**CNC gantry cutting machine for steel plate**

**Who and why**
- Steel fabricators and plate dealers who cut thin plate by plasma and thick plate by oxy-fuel, and want one machine for both.

**Work**
- Plates 2,000 × 6,000 mm, up to 80 mm thick and 7.5 t.
- A crane lays plates on from above, with nothing hanging over them.
- Either process covers the full plate width without a torch change.
- Nozzles come down to the plate support and rise at least 75 mm above an 80 mm plate.
- Each torch position carries 20 kg.
- 24 m/min along and across; contours within ±0.5 mm over 1 m.

**Operator**
- Sits within 3 m of the cut, with controls and a stop in reach, anywhere along the plate.

**Site**
- Floor space 11 × 4 m, moving parts included.
- Ready to cut, without plate: at most 6 t.
- Steel dust, sparks and slag, indoors.
- Emergency stop category 1, IEC 60204-1.

**Fits to**
- Supply 3 × 380 V with neutral, 50 Hz, 25 A; air at 6 bar.
- Customer's 300 A plasma source, standing apart; both torches have 35 mm barrels.
- Cutting oxygen, preheat oxygen and fuel gas, G3/8 unions.
- Customer's exhaust fan, 5,500 m³/h; at least 0.4 m/s down through the table where it cuts.

**Business**
- 40 machines a year.
- Factory cost up to €45,000, without plasma source and fan.
- Built by a sheet-metal and welding shop with a small machine shop. No budget for dies or casting patterns. The laser takes 4 m sheets; the saw takes sections up to 100 mm.

# The design

**What the plate asks for**

A 2,000 × 6,000 plate, 80 thick, weighs 7.5 t. I won't move that at 24 m/min, so the plate lies still and a gantry travels over it. The gantry, with an operator and two loaded torches, comes to about 900 kg by my estimate.

The crane sets the travel. If the torches only covered 6 m, the beam would stand over the plate's end during loading. I allow 7,320 mm between buffers. The limit switches trip 90 before each end, which leaves 7,140, so the torches can park about 1.1 m beyond a 6 m plate. That needs 9,360 mm of track. The laser takes 4 m, so each track is three sections of 3,120.

**A table that breathes in one place**

A water table would catch the fumes cheaply, but 200 mm of water over 2.24 × 8.64 m is 3.9 t, and the mass limit is 6 t. So the table is dry, with exhaust. The fan's 5,500 m³/h over the whole table gives only 0.08 m/s. I divide the table into six zones of 1,440 and open just the one being cut: 1.53 m³/s over 3.2 m² is 0.47 m/s. Each zone has a damper on an air cylinder. At 6 bar a 32 bore pushes with 480 N, against about 175 N of suction.

The plate rests on 5 × 100 slats every 90 mm, which drop into four slotted holders per zone. Spread over 6 m, 75 kN is 1.1 kN a slat. An inner holder takes about 370 N from each of 16 slats, or 5.9 kN over the 1,424 mm between its seats. Below the slots, 8 × 80 mm is left: 5,900 × 1,424 / 8 / 8,533 = 123 MPa, a little over half of S235's yield. The inner holders sit 110 from the centre line, close to the middle legs, so the cross tubes hardly bend.

Slag falls into twelve trays with crane lugs. Drawers would be blocked by the tracks, so the trays lift out upward, once the slats above them are out.

**Running beside slag**

Profile guides along the floor would need a true seat over 9 m, right beside sparks and dust. I use a crane rail with a machined, hardened head, clipped to a track beam, and plain wheels on it. A rolled H-section is too big for the saw, so the track beam is welded from laser-cut sole, web, flange and ribs. The wheels are C45, 130 in diameter, turned, each on two 6205 bearings. Scrapers clean the rail ahead of them.

Four eccentric rollers guide the right truck. The left truck has none, so two tracks can't fight each other. The gauge comes from the idle torch, which must pass the table's edge: the plasma station's torch bar reaches x = -1,377 and the truck's inner face is at -1,405. Hence 3,000.

If only one side were driven, accelerating 900 kg at 2 m/s² with its centre 1.5 m away would put 2.7 kN m into rollers 1,092 apart. Each truck therefore has its own motor.

**Drives that stay in mesh**

For ±0.5 mm I want no backlash, and for this cost no ground bed. Each gearbox stands on a swing plate that a 1,200 N spring presses toward the rack. The plate's pin lies on the pitch line, so thrust doesn't turn it; only tooth separation does. At the rated 5.6 kN that is 5,600 × tan 20° × 82 mm = 167 N m. The spring, 164 from the pin, gives 197 N m.

The pinion has module 2 and 32 teeth. With a 100 mm pinion the gearbox would reach 130 from the rail's centre, while the truck ends at 115. The price is motor speed: at 24 m/min a 40:1 gearbox asks for 4,775 rpm, and the motor's top is 5,000. A 25:1 gearbox would need only 2,984, but thick oxy-fuel cuts creep, and I prefer the motor to turn faster there.

Geared rotors make the gantry feel like some 2.1 t, so 2 m/s² takes 4.2 kN. At full speed two 1.5 kW motors give 2 × 1,500 × 0.94 / 0.4 = 7.1 kN. The surplus is for dirty rails and chain drag.

**The beam and two torches on one motor**

Stiffness is easy. Skins of 330 × 10, 85 from the middle, give 48 × 10⁶ mm⁴, and both loaded stations at mid-span bend the beam by 0.05 mm. The 10 mm plate mainly serves the threads. A hollow section of this size won't go through the saw, so the beam is a welded box. Guide strips and feet go on after straightening and are ground in one set-up. A small machine shop hardly has a bed for 3.2 m, so a contractor has to be found for that. Here profile rails make sense: 2,840 long, and above the slag.

A second cross drive would add a motor, gearbox and amplifier. The cost aim decides against it. A 750 W motor drives the plasma station, and a slotted bar tows the gas station, clamped 200 to 410 away. At 200, plasma reaches x = -1,230 to 1,070 and gas -1,030 to 1,270 between switches. Both cover ±1,000. The drive gives 2.8 kN, and still 750 × 0.94 / 0.4 = 1.8 kN at full speed, for about 0.7 kN at 2 m/s².

Each lifter is a 16 × 5 ball screw with two size 15 rails and a square steel ram. Its fitted plates are milled from 6061, which a small machine shop cuts quickly. The plasma servo gives 1.27 × 2π / 0.005 × 0.9 = 1.4 kN, against about 260 N of ram and payload. Oxy-fuel needs no fast height control, so a cheaper 24 V gearmotor does there, at 42 mm/s. Both motors have brakes, because a ball screw runs back.

**Where the operator sits**

Even beside the table's middle, a fixed desk would be over 4 m from the plate's far corners. I put seat and console on the right truck, where the far plate edge is 2.6 m away. The seat overhangs the front wheel: 1,000 N × 561 / 920 takes 610 N off the rear wheel. Platform, console and a quick stop take off more; what then stays on that wheel must be worked out before release. The scrapers' hooks under the rail's head only catch the truck.

The platform lies 569 above the floor, too much for one stride. The way up is on the outside, where the long chain's top runs at 328. So the tread lies over the chain, 360 above the floor, and ends flush with the trough. Two 8 mm arms under the platform carry it: 1,000 N on its outer edge, all on one arm, makes 1,000 × 282 / 4,800 = 59 MPa. On the side toward the plate the same arms hold a handrail, level with the backrest's tube.

The cabinet rides behind the beam, so no motor cables run through the long chain. That chain carries mains, source signals, interlock, torch lead and three gas hoses. The hoses and torch lead stay outside truck, beam and cabinet, so a leak can't collect there. The small amplifiers and the controls run on 220 V between phase and neutral.

**Making, assembly and service**

At 40 a year, without patterns or dies, nearly everything structural is laser-cut, folded and welded S235. Motors, gearboxes, racks, rails, guides, torches and chains are bought.

The tracks are levelled on jack screws, then table, trough and trucks follow. The stations slide onto the beam from its ends. The beam is bolted to the trucks, squared, then reamed and dowelled. Travel motors go in through hatches in the beam's top, and come out the same way.

**Check against the brief**

- Plate size and crane access: met; 7,140 of travel, and both torches over 2,000 when clamped 200 apart. The gas torch has only 30 to spare on the left, so a full-width plate must lie central within that.
- 7.5 t: met for an evenly laid plate, at 123 MPa. A plate dropped by the crane, or landing on one edge, isn't covered: slats and holders must still be calculated for it, and a lowering speed set.
- Torch height: met; the nozzles reach the slats and rise 170 above them, 90 over an 80 mm plate.
- 20 kg per torch: met on the lifter's force. One 61 mm block per rail takes the tilt, so stiffness at the nozzle is to be tested, and so is the magnetic breakaway's hold.
- 24 m/min: met across, with 5% of motor speed in hand. Not shown along: the travel motors are made for 400 V, and 380 V is 5% less. Their maker must confirm 4,775 rpm at 380 V, or the gear ratio must come down.
- ±0.5 mm: to be tested. The left pinion floats only 1 mm either way, and a beam 20 K warmer than the floor uses 0.7 of it. The tracks must be laid very parallel.
- Operator: met at 2.6 m, with both stop buttons some 0.6 m ahead of the backrest, a step up to the platform and a handrail toward the plate. At 570 above the platform that rail guards only a seated rider; it must be raised for a standing one. But the seat is only 309 above the platform, and a guard on the boarding side is missed. Seat pan and console are 26 apart, so nobody could get round a fixed rail there. Before release that side must get a bar that swings aside; its hinge, its latch and their room beside seat and console have to be worked out, and the model doesn't have it.
- Floor space: met by the machine alone, at 9.6 × 3.5 m with its step; the fence must fit into what is left of 11 × 4 m. At the front end the platform passes the track by 214, and the chain's bend leaves its trough.
- Mass: about 5 t, estimated; to be weighed.
- Dust and slag: scrapers, lifter covers and cabinet filters are there; their life is to be tested.
- Stop category 1: the circuit is laid out for it. From top speed it takes 0.2 s and 40 mm, and power drops after 0.5 s; to be tested. The cross switches trip only 50 before the buffers, which leaves 10 mm for delay, or 25 ms; the times of sensor, bus and amplifier have yet to be added up against that. Both stop buttons are on the console, and the left truck passes the fume duct with a 35 mm gap, so people on the floor need guarding, and that is missed. Before release a fence must keep them off the tracks, with gates that open the stop circuit and a stop button on its outside. Its line has to be worked out: the machine leaves 527 of the 4 m width, for both sides together, and crane, supply lines and operator must still get in. So do the gates' switches and the button's place in the two stop channels. The model doesn't have this fence.
- Supply: the voltage fits, except that the travel motors' top speed at 380 V is open; the current isn't shown. 5 kW is 7.6 A per phase on average, but if cross, lift and controls share a phase, it carries 4.6 + 3.4 + 1.8 + 3 = 12.8 A, before the power factor. The amplifiers' input currents must be summed per phase against the 20 A breaker. Air, gas unions and 35 mm barrels fit.
- Exhaust: 0.47 m/s on paper; leakage past closed dampers is to be tested.
- Cost: not costed, so €45,000 stays open until quotes and shop hours are in. Wheels on crane rail, one cross motor, the gearmotor and welded plate serve it.

design.py (build123d, millimetres) builds the pieces and their assembly, and ends with product, the parts list, where each made piece names the folder of its shop programs. Its other words: bodies: what moves as one, the first standing still; joins: how the copies of a body hold; joints: a tree, each at 0 in the pose drawn; after: joints that move first; holds_by: the pair that keeps a setting, or hand, or load; stops: copies that meet at the end of a range; couples: gears, screws, belts and cables; springs: their two ends; cables: drawn only; order: each copy with the way it comes from, and how far; show: about six seconds of the product at work; stands: false if it is held, hung or bolted down; mounted: what a wall, door or bench holds; carries: the load of its use; yearly: how many are made in a year; spec: the ratings, loads, sizes and flows of such a product; drives: what moves each axis; tools: tool points with their payload; tolerances: datums, sizes and fits that matter, by piece. Part 1 of 6:

FILE: design.py
"""CNC gantry cutting machine with a plasma and an oxy-fuel station. x runs along the beam, y along the tracks."""
import functools
import math
from collections import defaultdict

from build123d import *


# ---------------------------------------------------------------- sizes
# Tracks
GAUGE = 3000
SECTIONS, SECTION_L = 3, 3120
TRACK_L = SECTIONS * SECTION_L
TRACK_W, TRACK_H, FLANGE_T, WEB_T, RIB_T = 225, 225, 12, 8, 8
WEB_H = TRACK_H - 2 * FLANGE_T
RIB_Y = [120 + 720 * k for k in range(5)]
PAD_W, PAD_L, PAD_T = 140, 70, 15
CLIP_X, CLIP_H, CLIP_T, CLIP_NOSE, CLIP_HEEL, CLIP_RELIEF, CLIP_HOLE = 53, 18, 25, 10, 6, 2, 12
ANCHORS = [(x, y) for x in (-80, 80) for y in (620, SECTION_L - 620)]
JACKS, JACK_L = [(x, y - 60) for x, y in ANCHORS], 35
SPLICE_BOLT = (62, WEB_H / 2)
RAIL_L, RAIL_H, RAIL_FOOT, RAIL_HEAD, RAIL_WEB, RAIL_TOE = 2950, 90, 80, 40, 10, 8  # crane rail, 18 kg/m
RAIL_Y = (TRACK_L - SECTIONS * RAIL_L) / 2
RAIL_JOINT_Y = [RAIL_Y + k * RAIL_L for k in range(1, SECTIONS)]
PAD_Y = [RAIL_Y + PAD_L / 2, *(RAIL_Y + k * RAIL_L / 4 for k in range(4 * SECTIONS) if k % 4), TRACK_L - RAIL_Y - PAD_L / 2]
RAIL_Z = TRACK_H + PAD_T
RAIL_TOP = RAIL_Z + RAIL_H
MODULE, TEETH, BACKLASH = 2, 32, 0.16
PITCH, PITCH_R = math.pi * MODULE, MODULE * TEETH / 2
RACK_Y, RACK_TEETH, RACK_H, RACK_FACE, RACK_Z, RACK_SCREW_PITCH = 600, 1300, 20, 25, 42.5, 160
RACK_HOLE_Y, RACK_HOLE_D = [195 + RACK_SCREW_PITCH * k for k in range(17)], 7  # coarse holes for M6, ISO 273
RAIL_DOWEL_Y, RACK_DOWEL_HOLE = (755, RAIL_L - 755), 7.98
RACK_DOWEL_Y = [RAIL_Y + k * RAIL_L + y for k in range(SECTIONS) for y in RAIL_DOWEL_Y]
RACK_SCREW_Y = [y for k in range(SECTIONS) for h in RACK_HOLE_Y if RACK_Y < (y := RAIL_Y + k * RAIL_L + h) < RACK_Y + RACK_TEETH * PITCH]
BUFFER_D, BUFFER_L, TRACK_BUFFER_D, TRACK_BUFFER_L = 40, 40, 50, 60
STOP_Y, STOP_L, STOP_Z, STOP_SCREW_Y, STOP_BUFFER = 420, 100, (27, 100), (-35, 0, 35), (-60, 75)  # for a drive's 11 kN
HEEL_W, HEEL_H, HEEL_Z = 30, 35, 37
STOP_MID = STOP_Y - TRACK_BUFFER_L - STOP_L / 2
FISHPLATE_L, FISHPLATE_Z, FISHPLATE_T = 220, (20, 52.5), 10
FISHPLATE_SCREW_Y = [s * (STOP_MID - RAIL_Y + y) for s in (-1, 1) for y in STOP_SCREW_Y[::2]]
RAIL_JOINT_SCREW_Y = [joint + y for joint in RAIL_JOINT_Y for y in FISHPLATE_SCREW_Y]
CAM_W, CAM_L, CAM_T = 40, 200, 20
CAM_SCREW_Y = (RACK_SCREW_Y[2:4], RACK_SCREW_Y[-4:-2])

# Table
TABLE_W, TABLE_H, ZONES, ZONE_L, PANEL_T = 2240, 420, 6, 1440, 4
BAY_L, TABLE_L = ZONE_L - PANEL_T, ZONES * ZONE_L + PANEL_T
LEG, TUBE_WALL, FOOT_W, FOOT_T = 80, 4, 110, 6
FRAME_Z, CROSS_H, SILL_H, FRAME_PROUD = 155, 70, 40, 8
LEG_X, WALL_H, SILL_L = (TABLE_W - LEG) / 2, TABLE_H - FRAME_Z, TABLE_L / 2 + FRAME_PROUD
BAND_H, RECESS, RECESS_H = 70, 66, 135
TABLE_RIB_Y = [360, 720, 1080]
END_HOLE_X, END_HOLE_Z, END_HOLE_D = 520, 267, 25
SLAT_PITCH, SLAT_H, SLAT_T, SLAT_L = 90, 100, 5, 2228
SLAT_Y = [(SLAT_PITCH - PANEL_T) / 2 + SLAT_PITCH * k for k in range(ZONE_L // SLAT_PITCH)]
HOLDER_X, HOLDER_H, HOLDER_T, SLOT_DEPTH, SLOT_W = (-1032, -110, 110, 1032), 130, 8, 50, SLAT_T + 1
HOLDER_TOP = TABLE_H - SLAT_H + SLOT_DEPTH
HOLDER_SEAT_W, HOLDER_SEAT_Z, HOLDER_SEAT_T = 34, (-25, 35), 12
CENTRE_DECK_W, RIDGE_W, RIDGE_H, TRAY_LEDGE_W = 336, 280, 100, 54
# Fume duct, for 5500 m3/h from one zone: along the table's left side, out of the jets' way; from its inner lower edge, at the middle of a window
DUCT_W, DUCT_H, DUCT_T, DUCT_Z, SPIGOT_L = 250, 350, 3, 15, 200
DAMPER_Y, DAMPER_Z, DUCT_WINDOW, DAMPER, DAMPER_STROKE = 900, 225, (900, 130, 10), (930, 170, 20), 60
DUCT_Y = (TABLE_RIB_Y[0] - DAMPER_Y, TABLE_RIB_Y[0] - DAMPER_Y + ZONE_L)
DUCT_HATCH, DUCT_OPENING, DUCT_HATCH_SCREWS = (234, 1000, 6), (190, 960, 10), [(x, y) for x in (-107, 107) for y in (-450, 0, 450)]
CYLINDER_X, CYLINDER_L, CYLINDER_W, CYLINDER_H, CYLINDER_ROD, CYLINDER_ROD_Y = -128, 100, 112, 48, 16, (-39, 0, 39)
CYLINDER_SCREWS, DAMPER_SCREWS = [(x, y) for x in (-30, 30) for y in (-22, 22)], [(y, z) for y in (-48, 48) for z in (-15, 15)]
AIR_HOLE_Z, ISLAND, ISLAND_Z, ISLAND_SCREW_Y = 45, (40, 150, 70), 140, (-85, 85)
OPEN_ZONE = 2  # the one under the torches
FUME_PORT, FUME_PORT_PITCH, FUME_PORT_Z = (320, 100, 10), 345, 60
TRAY_X, TRAY_W, TRAY_FLOOR_W, TRAY_L, TRAY_Z, TRAY_T = 582, 820, 700, 1290, 22, 3
TRAY_KNEE, TRAY_LIP, TRAY_FLANGE = 62, 70, 22
TRAY_LUG_W, TRAY_LUG_H, TRAY_LUG_T, HOOK_HOLE = 70, 200, 8, 40
WORK_BOSS_AT, WORK_BOSS_D, WORK_BOSS_L = (700, 230), 40, 20

# Chain trough
TROUGH_X, TROUGH_W, TROUGH_H, TROUGH_T = 1750, 210, 68, 3
TROUGH_Y, LOW_TROUGH_L, RAMP_RUN, RAMP_RISE, HIGH_TROUGH_L = 65, 2260, 260, 215, 2080
RAMP_Y = TROUGH_Y + 2 * LOW_TROUGH_L
RAMP_ANGLE = math.degrees(math.atan2(RAMP_RISE, RAMP_RUN))
TROUGH_LEG, TROUGH_LEG_Y = 60, [5350 + 1080 * k for k in range(4)]
CHAIN_ANCHOR_Y, RAMP_NOTCH = 4400, (130, 75)
HIGH_TROUGH_Y = [RAMP_Y + RAMP_RUN + k * HIGH_TROUGH_L for k in range(2)]
# Inlets: under the high troughs, from a trough's front end; the electric one is 2 m from the gases'
INLET_X, INLET_Y, INLET_H, INLET_SCREWS = (-70, 35), (35, 295), 90, [(x, y) for x in (-55, 20) for y in (22, 308)]
INLET_PORTS, GAS_PORT_Y = {"mains": (70, 40), "signals": (130, 24), "stop": (180, 24), "torch": (250, 50)}, (85, 165, 245)  # place, diameter
TROUGH_ANCHORS, TRACK_EARTH = [(-84, 500), (84, 1800)], (5010, 80)

# Energy chains: upper run, lower run, bend radius, width, pitch, where the runs start, how far the bend's tails reach, where the glide bars start
CHAIN_H, LINK_T, PIN_D, TAB_L, TAB_T, TAB_HOLE, TAB_SPAN = 45, 3, 12, 35, 5, 20, 30
LONG_CHAIN = (2470, 3140, 140, 130, 90, 390, 680, -680)
LEFT_CHAIN = (760, 970, 105, 80, 50, 240, 480, -180)
RIGHT_CHAIN = (720, 810, 105, 80, 50, 240, 480, -220)
LIFT_CHAIN = (572, 240, 111, 80, 50, 80, 160, 80)
TRAVEL_BAR, CROSS_BAR = 60, 20  # widths of the links' cross bars

# End trucks: from the rail's top, x outward
GANTRY_Y = 3475
TRUCK_L, TRUCK_X, TRUCK_T, TRUCK_LOW, TRUCK_DECK = 1200, (-95, 115), 8, -12, 175
TRUCK_IN = (TRUCK_X[0] + TRUCK_T, TRUCK_X[1] - TRUCK_T)
PYLON_FOOT, PYLON_TOP, PYLON_H = 700, 340, 478
WINDOW_L, WINDOW_Z = 220, (14, 275)
SEAT_Y, SEAT_T, SEAT_BOLT_X, SEAT_BOLT_Y, SEAT_DOWEL_X, SEAT_DOWEL_HOLE = (110, 185), 19.5, (-50, 70), 135, 10, 9.98
SEAT_TOP = PYLON_H + 2.5
WHEEL_D, WHEEL_W, WHEEL_Y = 130, 50, 460
WHEEL_BEARING, WHEEL_BORE, AXLE_D, AXLE_PLAY = (25, 52, 15), 51.985, 24.99, 0.5  # 6205: the turning ring tight in an M7 seat, the standing one on a g6 axle
AXLE_L, AXLE_FLATS, AXLE_COLLAR, CHEEK_X, CHEEK_T = 112, 17, 31, 33, 20
AXLE_SCREW_X = CHEEK_X + CHEEK_T / 2
ROLLER_D, ROLLER_Y, ROLLER_LUG_Z, ECCENTRIC_D, SOCKET_HOLE = 32, 546, (-7, 5), 15, 28
ROLLER_X = (RAIL_HEAD + ROLLER_D) / 2
SCRAPER_T, SCRAPER_W, SCRAPER_Z, HOOK_X, SCRAPER_SCREWS = 8, 66, (-35.5, 42), -13, [(-20, 28), (20, 28)]
STRIKER_W, STRIKER_L, STRIKER_T = 55, 32, 20
SHELF_Z, SHELF_L, SENSOR_X = (4, 16), 300, -33
PINION_X = RAIL_WEB / 2 + RACK_H - MODULE + PITCH_R
TOW_ARM, TOW_ARM_Y, TOW_FOOT_T = 60, 220, 8
CHAIN_END_Y = CHAIN_ANCHOR_Y - LONG_CHAIN[1] + LONG_CHAIN[0] - GANTRY_Y
TOW_FOOT_Z = TROUGH_T + CHAIN_H + 2 * LONG_CHAIN[2] - RAIL_TOP
ENTRY_Y, ENTRY_Z, TRUCK_PORT = 332, 60, (60, 60, 15)  # length, width, corner
LEAD_Y, RISER_Y, TRUCK_CLAMP_X, LEAD_R = 390, 210, 40, 52  # the torch lead's way over the right truck, and its bends
REGULATOR_AT, REGULATOR_PITCH, REGULATOR_SIZE, REGULATOR_SCREWS = (-35, 474), 36, (50, 108, 130), [(-36, -40), (-36, 40)]

# Drives. Servo: flange, length, pilot, bolt circle, screw, shaft, shaft length. Gearbox: the same, with its body's diameter first and its nose's length last
TRAVEL_SERVO, TRAVEL_GEARBOX = (100, 170, 95, 115, 8, 24, 45), (115, 150, 80, 100, 10, 32, 90, 28)
CROSS_SERVO, CROSS_GEARBOX = (80, 115, 70, 90, 5, 19, 35), (80, 110, 60, 70, 6, 20, 50, 14)
LIFT_SERVO = (60, 130, 50, 70, 5, 14, 30)
MOTOR_FLANGE_T, SWING_T, GEAR_RATIO, SCREW_LEAD = 10, 14.5, 40, 5
TRAVEL_SWING, CROSS_SWING = (60, 100, 82, 82), (50, 75, 57, 0)  # half width, half length, places of the bushes and of the spring
PIVOT_D, BUSH_D, BUSH_FLANGE, FLANGE_H, BUSH_L, SWING_PLAY = 16, 16, 28, 4, SWING_T + 0.1, 2
PIVOT_SEAT, PIVOT_EYE = PIVOT_D - 0.02, PIVOT_D + 0.05
LUG_GAP, LUG_T, SPRING_Z, SPRING_D, SPRING_WIRE, SPRING_L, SPRING_FREE = 4, 10, 8, 25, 5, 52, 61  # it presses with 1200 N
SPRING_GUIDE_D, SPRING_GUIDE_L = 14, LUG_GAP + LUG_T + SPRING_L

# Beam: from the middle of its underside
BEAM_L, BEAM_D, BEAM_H = 3222, 350, 180
FACE_T, SKIN_T, BACK_T, FRAME_T, CAP_T, BEAM_FOOT_T = 10, 10, 8, 8, 4, 19.5
STRIP_W, GUIDE_STRIP_W, STRIP_T = 20, 30, 9.5
BEAM_Z = RAIL_TOP + SEAT_TOP + BEAM_FOOT_T
BEAM_FRONT = STRIP_T - BEAM_D / 2
BEAM_IN = (BEAM_FRONT + FACE_T, BEAM_D / 2 - BACK_T)
DIAPHRAGM_X = [-1375 + 550 * k for k in range(6)]
CAP_SCREWS = [(y, z) for y in (-135, 145) for z in (28, 152)]
CAP_HOLE, CAP_HOLE_D = (-85, 85), 85
GUIDE_L, GUIDE_Z = 2840, (23, 157)
GUIDE_SCREW_X = [-1380 + 60 * k for k in range(47)]
# Profile guides: rail width, rail height, block width, length, total height, hole pattern, screw, seat under the rail screw's head
GUIDE_25, GUIDE_15 = (23, 22, 48, 84, 40, 35, 6, 13), (15, 15, 34, 61, 28, 26, 4, 9.5)
CROSS_RACK_TEETH, CROSS_RACK_H, CROSS_RACK_FACE, CROSS_PINION_Y = 400, 24, 20, -107
CROSS_RACK_X, CROSS_RACK_Y = -170, CROSS_PINION_Y - PITCH_R + MODULE - CROSS_RACK_H
CROSS_RACK_SCREW_X, CROSS_RACK_EDGE = [-1215 + 270 * k for k in range(10)], 8
BEAM_BOLTS = [(s * (GAUGE / 2 + x), e * SEAT_BOLT_Y) for s in (-1, 1) for x in SEAT_BOLT_X for e in (-1, 1)]
BEAM_DOWELS = [(s * (GAUGE / 2 + SEAT_DOWEL_X), e * SEAT_BOLT_Y) for s in (-1, 1) for e in (-1, 1)]
BEAM_PORT_AT, BEAM_PORT, PYLON_PORT = (670, 90), (260, 90, 20), (160, 190, 20)
SWITCH_AT, SWITCH_SIZE, SWITCH_GLANDS, GLAND_D = (1530, 90), (100, 125, 85), [(-20, -30), (20, -30)], 20  # on the beam's back, in reach from the floor
SWITCH_SCREWS = [(x, z) for x in (-35, 35) for z in (-70, 70)]
# Torch lead and gas hoses run in the open, on the beam's top. The lead: power, coolant, pilot arc and two gases, each with diameter, lane and place on the torch
LEAD_SET = [(16, 0, (-2, 0)), (10, 14, (11.5, 0)), (5, 22, (6, 11)), (6, -12, (-12, -6)), (6, -19, (-12, 6))]
HOSE_D, HOSE_PITCH, HOSE_Y, LEAD_Z, HOSE_Z, WIRE_Z = 12, 15, 141, 28.5, 46.5, 14.5
HOSE_CLAMP_X, HOSE_CLAMP_SPAN = (400, 800, 1200), 52
HATCH_T, HATCH_SCREWS = 3, [(x, y) for x in (-60, 60) for y in (-105, 105)]

# Torch stations: from the lifter's lower end, on the face of the guide blocks
STATION_X, STATION_W, STATION_Z = 205, 90, 788
STATION_Y = GANTRY_Y - BEAM_D / 2 - GUIDE_25[4]
BLOCK_Z = [BEAM_Z + z - STATION_Z for z in GUIDE_Z]
PLATE_T, LIFTER_W, COVER_T = 15, 86, 1.5
DECK_Z, DECK_Y = (257, 269), 200
DECK_SCREW_X, BRACKET_SCREW_Y, TOW_SCREWS = (-20, 0, 20), (55, 115, 165), [(-20, 183), (10, 183)]
BASE_SCREWS, CHEEK_SCREWS, DECK_CHEEK_T, DECK_CHEEK_H = [(-36, 28), (36, 28)], [(-33, 240), (33, 240)], 16, 30
CROSS_DRIVE = (-95, GANTRY_Y + CROSS_PINION_Y - STATION_Y)
CHAIN_Y, BRACKET_T = 250, 4
BRACKET_TOP = BEAM_Z + BEAM_H + 2 * LEFT_CHAIN[2] - STATION_Z
BASE_Y, LIFTER_FRONT, SCREW_Y = -2 * PLATE_T, -126, -94
FOOT_Z, THRUST_Z, MOUNT_Z = (0, 15), (261, 291), (347, 362)
END_SCREW_X, END_DOWEL_X, THRUST_SCREW_Z = 30, 18, (-8, 8)
LIFT_RAIL_X, LIFT_RAIL_Z, LIFT_RAIL_L, LIFT_RAIL_HOLES = 24, 138, 240, (-90, -30, 30, 90)
SADDLE_Z, SADDLE_H, SADDLE_T, PAD_H = 73, 62, 10, 3
SADDLE_Y = BASE_Y - GUIDE_15[4]
HOUSING_Z, HOUSING_SCREWS = (-15, 25), [(x, z) for x in (-21, 21) for z in (-7, 17)]
RAM_SCREWS = [(x, z) for x in (-10, 10) for z in (-7, 17)]
NUT_D, NUT_CIRCLE = 28, 38  # ball nut 1605, DIN 69051
THRUST_BEARING, TAIL_BEARING, RETAINER_CIRCLE, RETAINER_T = (12, 28, 16), (10, 26, 8), 40, 5  # 7001 pair, 6000
TAIL_D = 10.006  # the screw's end, ground to k5 for its bearing
LIMIT_LEAD = (-45, 305)
LIMIT_Z, COVER_SCREW_Z = (35.5, 240.5), (61, 181, 301)
RAM, RAM_WALL, RAM_Y, RAM_Z = 60, 6, -132, (-193, 287)
TORCH_D, TORCH_Y, NOZZLE_Z, TORCH_L = 35, -270, -348, 460
CLAMP_Z, CLAMP_W, CLAMP_H, MOUNT_T, CLAMP_SCREW_X = -168, 64, 44, 36, 24
MOUNT_SCREW_X, MOUNT_SCREW_Z = 15, 12
BAR_Z, BAR_T, JET_X, JET_D, JET_TOP, PROBE_X, PROBE_D = -264, 12, -75, 12, 180, 32, 8
JET_TIP, ARCH_Z = (34, -58), 584
MANIFOLD_Y, MANIFOLD_SCREWS = 140, [(-24, -31), (24, -31)]

# With the gas station drawn up to the plasma station, each torch covers a plate 2000 wide in the table's middle, while the idle one passes the table's edge.
TRAVEL_RANGE = (STOP_Y + TRUCK_L / 2 - GANTRY_Y, TRACK_L - STOP_Y - TRUCK_L / 2 - GANTRY_Y)
CROSS_RANGE, SPACING_RANGE = (-1075, 1325), (-210, 0)
LIFT_RANGE = (FOOT_Z[1] + PAD_H + SADDLE_H / 2 - SADDLE_Z, THRUST_Z[0] - PAD_H - SADDLE_H / 2 - SADDLE_Z)
CROSS_STOP_T, CROSS_STOP_H, CROSS_STOP_FOOT, CROSS_STOP_SCREW_X = 20, 25, 16, 24  # for the drive's 5.5 kN
STATION_END_X = (CROSS_RANGE[0] - STATION_X, CROSS_RANGE[1] + SPACING_RANGE[0] + STATION_X)
CROSS_STOP_X = [x + s * (STATION_W / 2 + BUFFER_L + CROSS_STOP_T / 2) for x, s in zip(STATION_END_X, (-1, 1))]
LOOP_X = (-STATION_X - STATION_W / 2 - LEFT_CHAIN[0], STATION_X + STATION_W / 2 + RIGHT_CHAIN[0])
FIXED_END_X = (LOOP_X[0] + LEFT_CHAIN[1], LOOP_X[1] - RIGHT_CHAIN[1])
BEAM_CHAIN_Y = STATION_Y + CHAIN_Y - GANTRY_Y
FIXED_END_SCREWS = [[(x + s * TAB_HOLE, BEAM_CHAIN_Y + e * TAB_SPAN / 2) for e in (-1, 1)] for x, s in zip(FIXED_END_X, (1, -1))]

# Cabinet: from the middle of its lower front edge
CABINET_X, CABINET_W, CABINET_D, CABINET_H, SHEET_T = 370, 1000, 238, 585, 2
CABINET_BOLTS = [(x, z) for x in (-465, 0, 465) for z in (30, 150)]
LID_SCREWS = [(x, z) for x in (-450, -150, 150, 450) for z in (14, CABINET_H - 14)]
CABINET_LIP, JAMB_W, JAMB_T, GASKET_T, GASKET_GAP = 24, 15, 5, 3, 2
JAMB_X, JAMB_SCREW_Z = CABINET_W / 2 - SHEET_T - JAMB_W / 2, (-160, 0, 160)
JAMB_SCREWS = [(s * JAMB_X, CABINET_H / 2 + z) for s in (-1, 1) for z in JAMB_SCREW_Z]
CHASSIS_Z, CHASSIS_H, CHASSIS_T, BOSS_D, BOSS_L = 392, 332, 4, 30, 12
BOSSES = [(x, CHASSIS_Z + z) for x in (-465, 465) for z in (-145, 145)]
CHASSIS_Y = SHEET_T + BOSS_L + CHASSIS_T
UPPER_ROW, WIRE_ROW, LOWER_ROW = 468, 358, 282
DIN_X, DIN_SCREW_X, WIRE_DUCT_SCREW_X = (-455, 135), (-448, -185, 125), (-430, 10, 430)
# Switchgear: places along the row, width, height, depth
PANEL_GEAR = {"Travel amplifier": ((300, 400), 85, 150, 170), "Cross amplifier": ((200,), 65, 150, 170), "Lift amplifier": ((120,), 55, 150, 170),
              "Capacitive height control": ((20,), 110, 150, 70), "Arc voltage control": ((-100,), 90, 150, 70), "Power supply": ((-200,), 60, 125, 115),
              "Transformer": ((-300,), 100, 100, 90), "Mains filter": ((-400,), 60, 150, 90)}
RAIL_GEAR = {"Breaker": ((-400,), 72, 85, 70), "Contactor": ((-320, -260), 55, 80, 90), "Safety relay": ((-140,), 55, 100, 110),
             "Safety timer": ((-7.5,), 22.5, 100, 110), "Control breaker": ((-205,), 36, 85, 70), "Bus coupler": ((-60,), 80, 100, 70), "Terminal row": ((60,), 110, 50, 45)}
BOARD_X, BOARD_W, BOARD_H, BOARD_T, STANDOFF_L = 240, 160, 90, 1.6, 10
BOARD_HOLES = [(x, y) for x in (-75, 0, 75) for y in (-40, 40)]
OUTPUT_X, TERMINAL_Y, SUPPLY_X, INPUT_X = (-60, -40, -20, 20, 40, 60), 38, -55, 35
FAN_AT, OUTLET_AT, FAN_HOLES, FILTER_T = (130, 440), (340, 460), 105, 10
CABINET_EARTH, CONSOLE_EARTH, EARTH_LUG_L, EARTH_LUG_T = (60, 130), (-100, 45), 22, 1.5

# Platform, seat and console: from the right truck's origin
PLATFORM_W, PLATFORM_Y, PLATFORM_T, BEARER, BEARER_FOOT, BEARER_T = 430, (-1230, -560), 4, 60, 40, 6
PLATFORM_Z = TRUCK_DECK + BEARER + PLATFORM_T
BEARER_X, BEARER_END, BEARER_BOLT, BEARER_BOLT_Y = (-94, 93), -375, 24, (-530, -400)
STEP_Y, STEP_X, STEP_Z, STEP_T, STEP_ARM_H = (-1150, -800), (150, 355), 30, 8, 60  # over the long chain, and no wider than its trough
STOOL_W, STOOL_Y, STOOL_H, TUBE_D, TUBE_T, BEND_R = 390, (-1205, -1105), 305, 25, 2.5, 50
BACK_RAIL_Z, BACKREST_X, BACKREST_Y = 570, (-180, 110), -1200
PAN_D, PAN_NOSE, PAN_RIB_X, PAN_RIB_H, PAN_RIB_T = 400, 250, 105, 40, 8  # the rider faces the console
POST_AT, POST, POST_CAP_T = (115, -760), (70, 50), 8
CONSOLE_AT, CONSOLE_W, FLOOR_T = (68, -795, 735), 435, 4
CONSOLE_SIDE = [(0, 0), (0, 60), (170, 173), (240, 490), (316, 482), (250, 130), (85, 0)]
CONSOLE_BOLTS = [(x, y) for x in (-48, 48) for y in (-15, 15)]
CONSOLE_CABLE, CABLE_HOLE, SMALL_CABLE_HOLE = (80, 110), 34, 24
# Panels on the screen's and the desk's face: across, up the face, width, height, depth behind
SCREEN_PANELS = {"Panel computer": (0, 190, 380, 216, 45), "Height display": (-95, 42, 210, 62, 25), "Keypad": (50, 42, 72, 62, 25)}
DESK_PANELS = {"Operator panel": (-68, 102, 250, 165, 25), "Jog panel": (132, 102, 135, 165, 25)}
START_AT, STOP_AT, BUTTON_D = (108, 42), (158, 42), 22
SIDE_BOX_W, SIDE_BOX_Y, SIDE_BOX_Z, SIDE_LAMP_Z, SIDE_STOP_Z = 160, (228, 288), (145, 462), 275, 158
SIDE_BOX_H = SIDE_BOX_Z[1] - SIDE_BOX_Z[0]
SIDE_BOX_HOLE = (264, 360)

# ISO metric screws: coarse pitch, clearance hole, cap head, counterbore, key
METRIC = {3: (0.5, 3.4, 5.5, 6.5, 2.5), 4: (0.7, 4.5, 7, 8, 3), 5: (0.8, 5.5, 8.5, 9.5, 4), 6: (1, 6.6, 10, 11, 5),
          8: (1.25, 9, 13, 15, 6), 10: (1.5, 11, 16, 18, 8), 12: (1.75, 13.5, 18, 20, 10)}
CLINCH = {4: (5.4, 7.9, 2), 6: (8.7, 11, 4)}  # self-clinching nuts: hole, body, height
RIGHT, LEFT, BACK, FRONT, UP, DOWN = (1, 0, 0), (-1, 0, 0), (0, 1, 0), (0, -1, 0), (0, 0, 1), (0, 0, -1)
ORIGIN, BOTH, CUT = (0, 0, 0), (-1, 1), Mode.SUBTRACT
STEEL, SHEET, ALLOY = "mild steel S235", "steel DC01", "aluminium 6061-T6"
BLACK, GREEN, ANODISED = "#202424 paint", "#00a044 paint", "black anodised aluminium"

# ---------------------------------------------------------------- features
PIECES, threads = {}, []


def piece(**facts):
    """Enters the piece in the parts list, with the threads that its features give it."""
    def enter(make):
        folder = make.__name__.removeprefix("make_")
        PIECES[folder.replace("_", " ").capitalize()] = facts
        if "bought" not in facts:
            facts["folder"] = folder

        @functools.cache
        @functools.wraps(make)
        def build():
            threads.clear()
            part = make()
            if threads:
                facts["threads"] = threads.copy()
            return part
        build.facts = facts
        return build
    return enter


def made(material=STEEL, finish=BLACK):
    return piece(material=material, finish=finish)


def bought(name, finish, grams, material="steel", **more):
    return piece(bought=name, finish=finish, grams=grams, material=material, **more)


def about(size, middle=0):
    return middle - size / 2, middle + size / 2


def square(side, x=0, y=0):
    return [(x + i * side / 2, y + j * side / 2) for i in BOTH for j in BOTH]


def bolt_circle(d, x=0, y=0):
    return square(d / math.sqrt(2), x, y)


def at_x(x, points):
    return [(x, y, z) for y, z in points]


def at_y(y, points):
    return [(x, y, z) for x, z in points]


def at_z(z, points):
    return [(x, y, z) for x, y in points]


def facing(point, way, x_way=None):
    return Plane(origin=point, z_dir=way, x_dir=x_way).location


def block(x, y, z, mode=Mode.ADD):
    """A box between two values on each axis."""
    with Locations((sum(x) / 2, sum(y) / 2, sum(z) / 2)):
        Box(*(abs(b - a) for a, b in (x, y, z)), mode=mode)


def rod(d, points, way, length, mode=Mode.ADD):
    with Locations(*[facing(p, way) for p in points]):
        Cylinder(d / 2, length, align=(Align.CENTER, Align.CENTER, Align.MIN), mode=mode)


def drill(d, points, way, depth):
    rod(d, points, way, depth, CUT)


def thread(d, points, way, length, pitch=None, male=False):
    for p in points:
        threads.append({"male": male, "d": d, "pitch": pitch or METRIC[d][0], "from": tuple(p), "to": tuple(Vector(p) + Vector(way) * length)})


def tap(m, points, way, depth, blind=False, pitch=None):
    """Tapped holes; a blind one is drilled three pitches deeper."""
    drill(m, points, way, depth)
    if blind:
        drill(round(m - METRIC[m][0], 1), points, way, depth + 3 * METRIC[m][0])
    thread(m, points, way, depth, pitch)


def clear(m, points, way, depth, sunk=0):
    """Clearance holes, counterbored if the head is sunk."""
    drill(METRIC[m][1], points, way, depth)
    if sunk:
        drill(METRIC[m][3], points, way, sunk)


def clinch_holes(m, points, way, depth):
    drill(CLINCH[m][0], points, way, depth)


def outline(corners, plane=Plane.XY):
    """A sketch through corners (u, v) or (u, v, radius)."""
    with BuildSketch(plane) as sketch:
        Polygon(*[c[:2] for c in corners], align=None)
        for radius in sorted({c[2] for c in corners if len(c) > 2 and c[2]}):
            fillet([v for v in sketch.vertices() if any(c[2:] == (radius,) and math.dist(c[:2], (v.X, v.Y)) < 0.001 for c in corners)], radius)
    return sketch.sketch


def prism(axis, corners, span, mode=Mode.ADD):
    """An outline in the two other coordinates, extruded over a span of the axis."""
    low, high = sorted(span)
    plane, way = {"x": (Plane.YZ.offset(low), RIGHT), "y": (Plane.XZ.offset(-low), BACK), "z": (Plane.XY.offset(low), UP)}[axis]
    extrude(outline(corners, plane), amount=high - low, dir=way, mode=mode)


def turned(corners, mode=Mode.ADD):
    """An outline (radius, z), revolved about z."""
    revolve(outline(corners, Plane.XZ), Axis.Z, mode=mode)


def rect(u, v, radius=0):
    return [(u[0], v[0], radius), (u[1], v[0], radius), (u[1], v[1], radius), (u[0], v[1], radius)]


def port(size, u=0, v=0, grown=0):
    return rect(about(size[0] + 2 * grown, u), about(size[1] + 2 * grown, v), size[2] + grown)


def folded(line, t, radius=None):
    """The section of a folded sheet: the metal lies to the left of the line; the inside radius is one thickness unless given."""
    radius, points = radius or t, [Vector(p) for p in line]
    ways = [(b - a).normalized() for a, b in zip(points, points[1:])]
    near, far = [], []
    for p, a, b in zip(points, ways[:1] + ways, ways + ways[-1:]):
        q = p + Vector(-a.Y - b.Y, a.X + b.X) * (t / (1 + a.dot(b)))
        turn = round(a.cross(b).Z, 6)
        near.append((p.X, p.Y, turn and radius + t * (turn > 0)))
        far.append((q.X, q.Y, turn and radius + t * (turn < 0)))
    return near + far[::-1]


def hollow_section(axis, w, h, wall, span):
    prism(axis, rect(about(w), about(h), 2 * wall), span)
    prism(axis, rect(about(w - 2 * wall), about(h - 2 * wall), wall), span, CUT)


def hexagon(flats):
    return [(flats / math.sqrt(3) * math.cos(k * math.pi / 3), flats / math.sqrt(3) * math.sin(k * math.pi / 3)) for k in range(6)]


# ---------------------------------------------------------------- tracks
@made()
def make_track_sole():
    with BuildPart() as part:
        block(about(TRACK_W), (0, SECTION_L), (0, FLANGE_T))
        drill(18, at_z(0, ANCHORS), UP, FLANGE_T)  # for the foundation's M16 anchors
        tap(12, at_z(FLANGE_T, JACKS), DOWN, FLANGE_T)  # jack screws level the track against the anchors before it is grouted
    return part.part


@made()
def make_track_web():
    with BuildPart() as part:
        block(about(WEB_T), (0, SECTION_L), (0, WEB_H))
    return part.part


@made()
def make_track_flange():
    with BuildPart() as part:
        block(about(TRACK_W), (0, SECTION_L), (0, FLANGE_T))
    return part.part


def stiffener(snipe=10):
    """Its corners clear the web's fillet welds."""
    inner, outer = WEB_T / 2, TRACK_W / 2 - 4
    return [(inner + snipe, 0), (outer, 0), (outer, WEB_H), (inner + snipe, WEB_H), (inner, WEB_H - snipe), (inner, snipe)]


@made()
def make_track_rib():
    with BuildPart() as part:
        prism("y", stiffener(), about(RIB_T))
    return part.part


@made()
def make_splice_plate():
    with BuildPart() as part:
        prism("y", stiffener(), about(RIB_T))
        clear(12, at_y(-RIB_T / 2, [SPLICE_BOLT]), BACK, RIB_T)
    return part.part


@made()
def make_rail_pad():
    with BuildPart() as part:
        prism("z", rect(about(PAD_W), about(PAD_L), 3), (0, PAD_T))
        tap(10, [(s * CLIP_X, 0, PAD_T) for s in BOTH], DOWN, PAD_T)
    return part.part


@made()
def make_joint_pad():  # both rails' ends are clipped down on it
    with BuildPart() as part:
        prism("z", rect(about(PAD_W), about(2 * PAD_L), 3), (0, PAD_T))
        tap(10, [(s * CLIP_X, e * PAD_L / 2, PAD_T) for s in BOTH for e in BOTH], DOWN, PAD_T)
    return part.part


@made(finish="blackened steel")
def make_fishplate():  # its screws pass the rails' webs into the rack, which spans the joint on the other side
    with BuildPart() as part:
        prism("x", rect(about(FISHPLATE_L), FISHPLATE_Z, 3), (-FISHPLATE_T, 0))
        clear(8, [(0, y, RACK_Z) for y in FISHPLATE_SCREW_Y], LEFT, FISHPLATE_T)
    return part.part


@made(finish="blackened steel")
def make_rail_clip():
    """A lever that stands on its heel alone: 15 kN in the bolt press its nose on the rail's foot with 6.5 kN. The wide hole lets the rail be lined up."""
    step, tail = RAIL_FOOT / 2 - CLIP_X, PAD_W / 2 - CLIP_X
    heel, nose = tail - CLIP_HEEL, step - CLIP_NOSE
    with BuildPart() as part:
        prism("y", [(step, CLIP_RELIEF), (heel, CLIP_RELIEF), (heel, 0), (tail, 0), (tail, CLIP_H, 2), (nose, CLIP_H, 4), (nose, RAIL_TOE), (step, RAIL_TOE)], about(CLIP_T))
        drill(CLIP_HOLE, [(0, 0, CLIP_H)], DOWN, CLIP_H)
    return part.part


@bought("crane rail 18 kg/m x 2950, head machined and hardened, web drilled", "blackened steel", 57000)
def make_crane_rail():
    half = [(RAIL_FOOT / 2, 0, 0), (RAIL_FOOT / 2, RAIL_TOE, 0), (28, RAIL_TOE, 0), (RAIL_WEB / 2, 16, 3), (RAIL_WEB / 2, 58, 3), (RAIL_HEAD / 2, 63, 0), (RAIL_HEAD / 2, RAIL_H, 5)]
    with BuildPart() as part:
        prism("y", half + [(-x, z, r) for x, z, r in half[::-1]], (0, RAIL_L))
        drill(RACK_HOLE_D, [(-RAIL_WEB / 2, y, RACK_Z) for y in RACK_HOLE_Y], RIGHT, RAIL_WEB)
        drill(RACK_DOWEL_HOLE, [(-RAIL_WEB / 2, y, RACK_Z) for y in RAIL_DOWEL_Y], RIGHT, RAIL_WEB)
        clear(12, [(-RAIL_WEB / 2, y + v, RACK_Z) for y in (STOP_MID - RAIL_Y, RAIL_L + RAIL_Y - STOP_MID) for v in STOP_SCREW_Y], RIGHT, RAIL_WEB)
    return part.part


def rack_outline(height, teeth):
    """Across and along a rack of 20 degrees; it starts in the middle of a gap."""
    lean, tip, root = math.tan(math.radians(20)), height, height - 2.25 * MODULE
    tooth = [(root, PITCH / 4 - 1.25 * MODULE * lean), (tip, PITCH / 4 + MODULE * lean)]
    tooth += [(u, PITCH - v) for u, v in tooth[::-1]]
    return [(0, 0), (root, 0), *[(u, v + k * PITCH) for k in range(teeth) for u, v in tooth], (root, teeth * PITCH), (0, teeth * PITCH)]


@bought("rack module 2, 20 x 25, teeth hardened, five butted lengths, 8168 in all", "blackened steel", 28400, "steel C45")
def make_travel_rack():
    with BuildPart() as part:
        prism("z", rack_outline(RACK_H, RACK_TEETH), about(RACK_FACE))
        tap(6, [(0, y - RACK_Y, 0) for y in RACK_SCREW_Y], RIGHT, 12)
        tap(8, [(0, y - RACK_Y, 0) for y in RAIL_JOINT_SCREW_Y], RIGHT, 12)
        drill(RACK_DOWEL_HOLE, [(0, y - RACK_Y, 0) for y in RACK_DOWEL_Y], RIGHT, 11)  # each length is reamed and dowelled with the rail
    return part.part


@made()
def make_stop_heel():
    with BuildPart() as part:
        block((-HEEL_W, 0), about(STOP_L), about(HEEL_H))
        tap(12, [(0, y, RACK_Z - HEEL_Z) for y in STOP_SCREW_Y], LEFT, HEEL_W)
    return part.part


@made()
def make_end_stop():  # tapped at both ends, to serve front or rear
    with BuildPart() as part:
        block(about(TRACK_BUFFER_D), about(STOP_L), STOP_Z)
        for s in BOTH:
            tap(10, [(0, s * STOP_L / 2, STOP_BUFFER[1])], (0, -s, 0), 28, blind=True)
    return part.part


def buffer(d, length, m, stud):
    turned([(0, -stud), (m / 2, -stud), (m / 2, 0), (d / 2, 0), (d / 2, length, d / 10), (0, length)])
    thread(m, [ORIGIN], DOWN, stud, male=True)


@bought("cellular polyurethane buffer 50 x 60 with M10 stud", "black rubber", 110, "rubber")
def make_track_buffer():  # two take the 170 J of gantry, rider and rotors at top speed
    with BuildPart() as part:
        buffer(TRACK_BUFFER_D, TRACK_BUFFER_L, 10, 25)
    return part.part


@bought("cellular polyurethane buffer 40 x 40 with M8 stud", "black rubber", 50, "rubber")
def make_buffer():  # takes the 28 J of carriages and rotor at top speed
    with BuildPart() as part:
        buffer(BUFFER_D, BUFFER_L, 8, 20)
    return part.part


@made(finish="blackened steel")
def make_limit_cam():  # it trips 90 before the buffer and stays tripped through its stroke
    with BuildPart() as part:
        prism("z", [(0, -CAM_L / 2), (0, CAM_L / 2), (-CAM_W, CAM_L / 2, 3), (-CAM_W, -CAM_L / 2, 3)], about(CAM_T))
        clear(6, [(0, y, 0) for y in about(RACK_SCREW_PITCH)], LEFT, CAM_W)
    return part.part


# ---------------------------------------------------------------- table
@made()
def make_foot_plate():
    with BuildPart() as part:
        prism("z", rect(about(FOOT_W), about(FOOT_W), 3), (0, FOOT_T))
        drill(10, [ORIGIN], UP, FOOT_T)  # vents the leg
    return part.part


@made()
def make_table_leg():
    with BuildPart() as part:
        hollow_section("z", LEG, LEG, TUBE_WALL, (0, FRAME_Z - SILL_H - FOOT_T))
    return part.part


@made()
def make_middle_leg():
    with BuildPart() as part:
        hollow_section("z", LEG, LEG, TUBE_WALL, (0, FRAME_Z - CROSS_H - FOOT_T))
    return part.part


@made()
def make_cross_tube():
    with BuildPart() as part:
        hollow_section("x", LEG, CROSS_H, TUBE_WALL, about(TABLE_W - 2 * LEG))
    return part.part


@made()
def make_sill():
    with BuildPart() as part:
        hollow_section("y", LEG, SILL_H, TUBE_WALL, (0, SILL_L))
    return part.part


@made()
def make_end_panel():
    with BuildPart() as part:
        block(about(TABLE_W), (0, PANEL_T), (0, WALL_H))
        drill(END_HOLE_D, [(s * END_HOLE_X, 0, END_HOLE_Z - FRAME_Z) for s in BOTH], BACK, PANEL_T)
    return part.part


def slat_outline(play=0):
    return [(s * (SLAT_L / 2 + play - x), z) for s in (1, -1) for x, z in [(45, 0), (0, 40), (0, SLAT_H)][::s]]


@made()
def make_partition():
    with BuildPart() as part:
        block(about(TABLE_W), (0, PANEL_T), (0, WALL_H))
        prism("y", [(x, z + WALL_H - SLAT_H) for x, z in slat_outline(1)], (0, PANEL_T), CUT)  # a slat stands here, where the jet cuts
    return part.part


def side_panel():
    """From the table's outer face: an upright band, a slope that sheds slag, and the recessed wall."""
    prism("y", folded([(-RECESS, 0), (-RECESS, RECESS_H), (0, WALL_H - BAND_H), (0, WALL_H)], PANEL_T), about(BAY_L))
    for s in BOTH:
        block((-PANEL_T, 0), (s * BAY_L / 2, s * (BAY_L / 2 - 35)), (WALL_H - 50, WALL_H - 8), CUT)


@made()
def make_side_panel():
    with BuildPart() as part:
        side_panel()
    return part.part


@made()
def make_port_panel():
    middle = PANEL_T + BAY_L / 2 - DAMPER_Y
    with BuildPart() as part:
        side_panel()
        for k in (-1, 0, 1):  # the fumes leave the zone here
            prism("x", port(FUME_PORT, middle + k * FUME_PORT_PITCH, FUME_PORT_Z), (-RECESS - PANEL_T, -RECESS), CUT)
    return part.part


@made()
def make_table_rib():
    rise = (WALL_H - BAND_H - RECESS_H) / RECESS
    with BuildPart() as part:
        prism("y", [(-RECESS, 0), (-4, 0), (-4, WALL_H - BAND_H - 4 * rise), (6 - RECESS, RECESS_H + 6 * rise), (-RECESS, RECESS_H - 8)], about(PANEL_T))
    return part.part


@made()
def make_slat_holder():  # it drops into its seats and is renewed with the slats; slots and ends stay bare, to carry the cutting current
    with BuildPart() as part:
        block(about(HOLDER_T), about(ZONE_L - SLOT_W, BAY_L / 2), (-HOLDER_H, 0))
        with Locations(*[(0, y, -SLOT_DEPTH / 2) for y in SLAT_Y]):
            Box(HOLDER_T, SLOT_W, SLOT_DEPTH, mode=CUT)
    return part.part


@made()
def make_holder_seat():
    with BuildPart() as part:
        block(about(HOLDER_SEAT_W), about(HOLDER_SEAT_T), HOLDER_SEAT_Z)
        block(about(HOLDER_T + 1), about(HOLDER_SEAT_T), (0, HOLDER_SEAT_Z[1]), CUT)
    return part.part


@made(finish="blackened steel")
def make_slat():  # its black is the plate's mill scale, with no coat
    with BuildPart() as part:
        prism("y", slat_outline(), about(SLAT_T))
    return part.part


@made()
def make_centre_deck():  # closes the table's underside between two trays, and centres them
    with BuildPart() as part:
        block(about(CENTRE_DECK_W), about(BAY_L), (0, TRAY_T))
    return part.part


@made()
def make_tray_ledge():
    with BuildPart() as part:
        block((-TRAY_LEDGE_W, 0), about(BAY_L), (0, TRAY_T))
    return part.part


@made()
def make_slag_ridge():  # a wear plate that lies on the centre deck and sheds slag into the trays
    with BuildPart() as part:
        prism("y", folded([(-RIDGE_W / 2, 0), (0, RIDGE_H), (RIDGE_W / 2, 0)], TRAY_T), about(BAY_L - 2 * HOLDER_SEAT_T - 6))
    return part.part


@made()
def make_duct_floor():  # floor and inner wall
    with BuildPart() as part:
        prism("y", folded([(DUCT_T - DUCT_W, 0), (0, 0), (0, DUCT_H - DUCT_T)], DUCT_T), DUCT_Y)
        prism("x", port(DUCT_WINDOW, 0, DAMPER_Z), (-DUCT_T, 0), CUT)
        drill(SMALL_CABLE_HOLE, [(0, 0, AIR_HOLE_Z)], LEFT, DUCT_T)
    return part.part


@made()
def make_fume_duct():  # roof and outer wall
    with BuildPart() as part:
        prism("y", folded([(0, DUCT_H), (-DUCT_W, DUCT_H), (-DUCT_W, 0)], DUCT_T), DUCT_Y)
        prism("z", port(DUCT_OPENING, -DUCT_W / 2), (DUCT_H - DUCT_T, DUCT_H), CUT)
        tap(6, [(x - DUCT_W / 2, y, DUCT_H) for x, y in DUCT_HATCH_SCREWS], DOWN, DUCT_T)
    return part.part


@made()
def make_duct_cap():
    with BuildPart() as part:
        block((-DUCT_W, 0), (-DUCT_T, 0), (0, DUCT_H))
    return part.part


@made()
def make_duct_hatch():  # cylinder and damper come out with it
    with BuildPart() as part:
        prism("z", port(DUCT_HATCH), (0, PANEL_T))
        clear(6, at_z(0, DUCT_HATCH_SCREWS), UP, PANEL_T)
    return part.part


@made()
def make_cylinder_hanger():
    half, rise = CYLINDER_W / 2 + PANEL_T, DUCT_H - DAMPER_Z - CYLINDER_H / 2
    with BuildPart() as part:
        prism("x", folded([(-half, rise), (-half, 0), (half, 0), (half, rise)], PANEL_T), about(CYLINDER_L - 20))
        tap(6, at_z(0, CYLINDER_SCREWS), UP, PANEL_T)
    return part.part


AIR_CYLINDER = "guided air cylinder, bore 32, stroke 60, 6 bar, with metal scrapers and heat-resistant seals"
CYLINDER_SUNK, CYLINDER_PLATE_T = 30, 10


@bought(AIR_CYLINDER, "aluminium", 1200, "aluminium")
def make_damper_cylinder():
    with BuildPart() as part:
        prism("x", rect(about(CYLINDER_W), about(CYLINDER_H), 3), about(CYLINDER_L))
        drill(CYLINDER_ROD + 0.06, [(CYLINDER_L / 2, y, 0) for y in CYLINDER_ROD_Y], LEFT, CYLINDER_L)
        clear(6, at_z(-CYLINDER_H / 2, CYLINDER_SCREWS), UP, CYLINDER_H, CYLINDER_SUNK)
    return part.part


@bought(AIR_CYLINDER, "steel", 950)
def make_damper_cylinder_rod():
    with BuildPart() as part:
        prism("x", rect(about(CYLINDER_W - 2), about(CYLINDER_H - 4), 3), (-CYLINDER_PLATE_T, 0))
        rod(CYLINDER_ROD, [(-CYLINDER_PLATE_T, y, 0) for y in CYLINDER_ROD_Y], LEFT, DAMPER_STROKE + 70)
        tap(6, at_x(0, DAMPER_SCREWS), LEFT, CYLINDER_PLATE_T)
    return part.part


@made()
def make_zone_damper():  # its cylinder presses it on the duct's window with 480 N, against 175 N of suction
    long, high, flange = DAMPER
    with BuildPart() as part:
        prism("y", folded([(-flange, -high / 2), (0, -high / 2), (0, high / 2), (-flange, high / 2)], DUCT_T), about(long))
        clear(6, at_x(0, DAMPER_SCREWS), LEFT, DUCT_T)
    return part.part


@bought("valve island, six 5/2 solenoid valves 24 V 1 W, fieldbus, G1/4 air inlet, IP65", "black plastic", 900, "aluminium")
def make_valve_island():
    deep, long, high = ISLAND
    with BuildPart() as part:
        block((0, deep), about(long), about(high))
        block((0, 5), about(long + 36), about(30))
        rod(16, [(deep / 2, 0, high / 2)], UP, 15)
        clear(6, [(0, y, 0) for y in ISLAND_SCREW_Y], RIGHT, 5)
    return part.part


TRAY_RIM = FRAME_Z + TRAY_T - TRAY_Z
TRAY_SIDE = [(TRAY_FLOOR_W / 2, TRAY_T), (TRAY_W / 2, TRAY_KNEE), (TRAY_W / 2, TRAY_RIM), (TRAY_W / 2 + TRAY_FLANGE, TRAY_RIM)]
TRAY_SLOPE = Vector((TRAY_W - TRAY_FLOOR_W) / 2, 0, TRAY_KNEE - TRAY_T)


@made()
def make_slag_tray():
    """Floor and ends in one sheet; its lips hang on the cross tubes."""
    lip, half = FRAME_Z - TRAY_Z, TRAY_L / 2
    with BuildPart() as part:
        prism("x", folded([(-half - TRAY_LIP, lip), (-half, lip), (-half, 0), (half, 0), (half, lip), (half + TRAY_LIP, lip)], TRAY_T), about(TRAY_W))
        for s in BOTH:
            edge = TRAY_FLOOR_W / 2 + 8
            prism("y", [(s * x, z) for x, z in [(edge, 0), (edge, 3 * TRAY_T), (TRAY_W / 2, TRAY_KNEE), (TRAY_W / 2, 0)]], about(TRAY_L), CUT)
    return part.part


@made()
def make_tray_side():
    """Its flange laps the centre deck or the ledge, so that neither slag nor air passes beside the tray."""
    with BuildPart() as part:
        prism("y", folded(TRAY_SIDE, TRAY_T), about(TRAY_L - 2 * TRAY_T))
        for s in BOTH:
            end = s * (TRAY_L / 2 - TRAY_T)
            extrude(outline(rect((0, 8), (end, end - 4 * s)), Plane((TRAY_FLOOR_W / 2, 0, TRAY_T), TRAY_SLOPE, TRAY_SLOPE.cross(Vector(BACK)))), amount=TRAY_T, both=True, mode=CUT)
    return part.part


@made()
def make_tray_lug():  # for the crane's hook
    with BuildPart() as part:
        prism("x", [(6, 0), (TRAY_LUG_W, 0), (TRAY_LUG_W, TRAY_LUG_H, 25), (0, TRAY_LUG_H, 25), (0, 6)], about(TRAY_LUG_T))
        drill(HOOK_HOLE, [(-TRAY_LUG_T / 2, TRAY_LUG_W / 2, TRAY_LUG_H - TRAY_LUG_W / 2)], RIGHT, TRAY_LUG_T)
    return part.part


@made()
def make_duct_spigot():  # two of them make the end that takes the exhaust fan's duct
    with BuildPart() as part:
        prism("y", folded([(DUCT_T - DUCT_W / 2, -DUCT_H / 2), (DUCT_W / 2, -DUCT_H / 2), (DUCT_W / 2, DUCT_H / 2)], DUCT_T), about(SPIGOT_L))
        tap(6, [(DUCT_W / 2, y, ISLAND_Z - DUCT_H / 2) for y in ISLAND_SCREW_Y], LEFT, DUCT_T)
    return part.part


@made()
def make_work_boss():  # takes the plasma source's work lead and the site's earth
    with BuildPart() as part:
        rod(WORK_BOSS_D, [ORIGIN], UP, WORK_BOSS_L)
        tap(12, [(0, 0, WORK_BOSS_L)], DOWN, WORK_BOSS_L)
    return part.part


# ---------------------------------------------------------------- trough and energy chains
def trough(length):
    prism("y", folded([(-TROUGH_W / 2, TROUGH_H), (-TROUGH_W / 2, 0), (TROUGH_W / 2, 0), (TROUGH_W / 2, TROUGH_H)], TROUGH_T), (0, length))

@made()
def make_front_trough():
    with BuildPart() as part:
        trough(LOW_TROUGH_L)
        clear(10, at_z(0, TROUGH_ANCHORS), UP, TROUGH_T)  # for the floor's anchors
    return part.part


ANCHOR_SCREWS = [(s * TAB_SPAN / 2, CHAIN_ANCHOR_Y + TAB_HOLE) for s in BOTH]


@made()
def make_anchor_trough():
    with BuildPart() as part:
        trough(LOW_TROUGH_L)
        clear(10, at_z(0, TROUGH_ANCHORS), UP, TROUGH_T)  # for the floor's anchors
        drill(6, [(x, y - TROUGH_Y - LOW_TROUGH_L, TROUGH_T) for x, y in ANCHOR_SCREWS], DOWN, TROUGH_T)  # for clinch studs
    return part.part


RAMP_FOOT = (1.6, 1.3)  # its floor's upper edge meets the trough's


@made()
def make_trough_ramp():
    mitre = math.tan(math.radians(RAMP_ANGLE))
    with BuildPart() as part:
        trough(round(math.hypot(RAMP_RUN, RAMP_RISE) - math.hypot(*RAMP_FOOT), 1))
        prism("x", [(0, 2 * TROUGH_T), (3, 2 * TROUGH_T), (TROUGH_H * mitre - 2, TROUGH_H), (0, TROUGH_H)], about(TROUGH_W), CUT)
        for s in BOTH:
            block((s * TROUGH_W / 2, s * (TROUGH_W / 2 - 10)), (0, 3), (0, 2 * TROUGH_T), CUT)
        prism("z", rect(about(RAMP_NOTCH[0]), about(2 * RAMP_NOTCH[1]), 6), (0, TROUGH_T), CUT)  # cables and hoses go on under the ramp
    return part.part


@made()
def make_high_trough():
    with BuildPart() as part:
        trough(HIGH_TROUGH_L)
        drill(6, at_z(0, INLET_SCREWS), UP, TROUGH_T)  # for clinch studs
    return part.part


@made()
def make_trough_leg():
    with BuildPart() as part:
        hollow_section("z", TROUGH_LEG, TROUGH_LEG, 3, (0, RAMP_RISE - FOOT_T))
    return part.part


def inlet_case():
    """It hangs by its flange; the site's lines come level from the trough's open side."""
    block(INLET_X, (INLET_Y[0] - 25, INLET_Y[1] + 25), (-TAB_T, 0))
    prism("z", rect(INLET_X, INLET_Y, 4), (-INLET_H, 0))
    clear(6, at_z(0, INLET_SCREWS), DOWN, TAB_T)


@bought("junction box IP65 with inlets: mains 3 x 380 V 32 A, source signals, source interlock, torch lead 300 A", "black plastic", 2200, "aluminium")
def make_inlet_connector():
    with BuildPart() as part:
        inlet_case()
        for y, d in INLET_PORTS.values():
            rod(d, [(INLET_X[1], y, -INLET_H / 2)], RIGHT, 20)
    return part.part


@bought("gas inlet block: three solenoid shut-off valves 24 V 8 W, normally closed, flashback arrestors, unions G3/8 and G3/8 LH", ANODISED, 3200, "brass")
def make_gas_inlet():  # cutting oxygen, preheat oxygen and fuel
    with BuildPart() as part:
        inlet_case()
        rod(17, [(INLET_X[1], y, -INLET_H / 2) for y in GAS_PORT_Y], RIGHT, 20)
    return part.part


def chain_pins(chain):
    """The links' pins. The bend lies about the origin and both runs go along +x."""
    upper, lower, radius, _, pitch, *_ = chain
    length = lower + math.pi * radius + upper
    count, pins = round(length / pitch), []
    for k in range(count):
        s = (k + 0.5) * length / count
        turn = min(max((s - lower) / radius, 0), math.pi)
        pins.append(Location((max(lower - s, s - length + upper, 0) - radius * math.sin(turn), -radius * math.cos(turn)), -math.degrees(turn)))
    return pins


def chain_links(cheek, bars, width):
    cheeks = [extrude(Plane.XZ.offset(y) * cheek, amount=LINK_T, dir=BACK, mode=Mode.PRIVATE) for y in (width / 2, LINK_T - width / 2)]
    add([*cheeks, extrude(Plane.XZ.offset(width / 2 - LINK_T) * bars, amount=width - 2 * LINK_T, dir=BACK, mode=Mode.PRIVATE)], clean=False)


def chain_run(chain, side, tab, closed=False, bar=CROSS_BAR):
    """The lower (side -1) or the upper run, with its end bracket below (tab -1) or above."""
    upper, lower, radius, width, pitch, start, _, glide = chain
    end, z = upper if side > 0 else lower, side * radius
    pins = [p for p in chain_pins(chain) if start + pitch / 4 < p.position.X < end - pitch / 2 and p.position.Y * side > 0]
    block((end - 8, end + TAB_L), about(width - LINK_T), about(TAB_T, z + tab * (CHAIN_H - TAB_T) / 2))
    clear(6, [(end + TAB_HOLE, e * TAB_SPAN / 2, z + tab * CHAIN_H / 2) for e in BOTH], (0, 0, -tab), TAB_T)
    for e in BOTH if side < 0 and glide < start else ():
        block((glide, start + 5), (e * width / 2, e * (width / 2 - 8)), (z - CHAIN_H / 2, z - CHAIN_H / 2 + TAB_T))
    with BuildSketch() as cheek:
        add(outline(rect((start, end), about(CHAIN_H, z))))
        if not closed:
            with Locations(*pins):
                Circle(PIN_D / 2, mode=CUT)
    with BuildSketch() as bars:
        if closed:
            add([outline(rect((start, end), about(LINK_T, z + e * (CHAIN_H - LINK_T) / 2))) for e in BOTH])
        else:
            with Locations(*[p * Pos(0, (LINK_T - CHAIN_H) / 2) for p in pins]):
                Rectangle(bar, LINK_T)
    chain_links(cheek.sketch, bars.sketch, width)


def chain_bend(chain, closed=False, bar=CROSS_BAR):
    _, _, radius, width, pitch, _, tail, _ = chain
    half, pins = CHAIN_H / 2 - TAB_T - 0.3, [p for p in chain_pins(chain) if p.position.X < tail - pitch / 4]

    def band(inner, outer):
        with BuildSketch(mode=Mode.PRIVATE) as sketch:
            with BuildLine():
                for r in (inner, outer):
                    ThreePointArc((0, -r), (-r, 0), (0, r))
                for s in BOTH:
                    Polyline((0, s * outer), (tail, s * outer), (tail, s * inner), (0, s * inner))
            make_face()
        return sketch.sketch

    with BuildSketch() as cheek:
        add(band(radius - half, radius + half))
        if not closed:
            with Locations(*pins):
                Circle(PIN_D / 2, mode=CUT)
    with BuildSketch() as bars:
        if closed:
            add([band(*about(LINK_T, radius + e * (half - LINK_T / 2))) for e in BOTH])
        else:
            out = half - LINK_T / 2 - 0.5
            with Locations(*[p * Pos(0, e * out) for p in pins for e in BOTH if p.position.X < 0 or e * p.position.Y < 0]):
                Rectangle(bar, LINK_T - 1)
    chain_links(cheek.sketch, bars.sketch, width - 2 * LINK_T - 0.6)


TRAVEL_CHAIN = "energy chain 35 x 118, R140, 6.05 m, with end brackets"
LEFT_CROSS_CHAIN = "energy chain 35 x 68, R105, 2.05 m, with end brackets"
RIGHT_CROSS_CHAIN = "energy chain 35 x 68, R105, 1.85 m, with end brackets"
ENCLOSED_CHAIN = "enclosed energy chain 39 x 68, R110, 1.15 m, with end brackets"
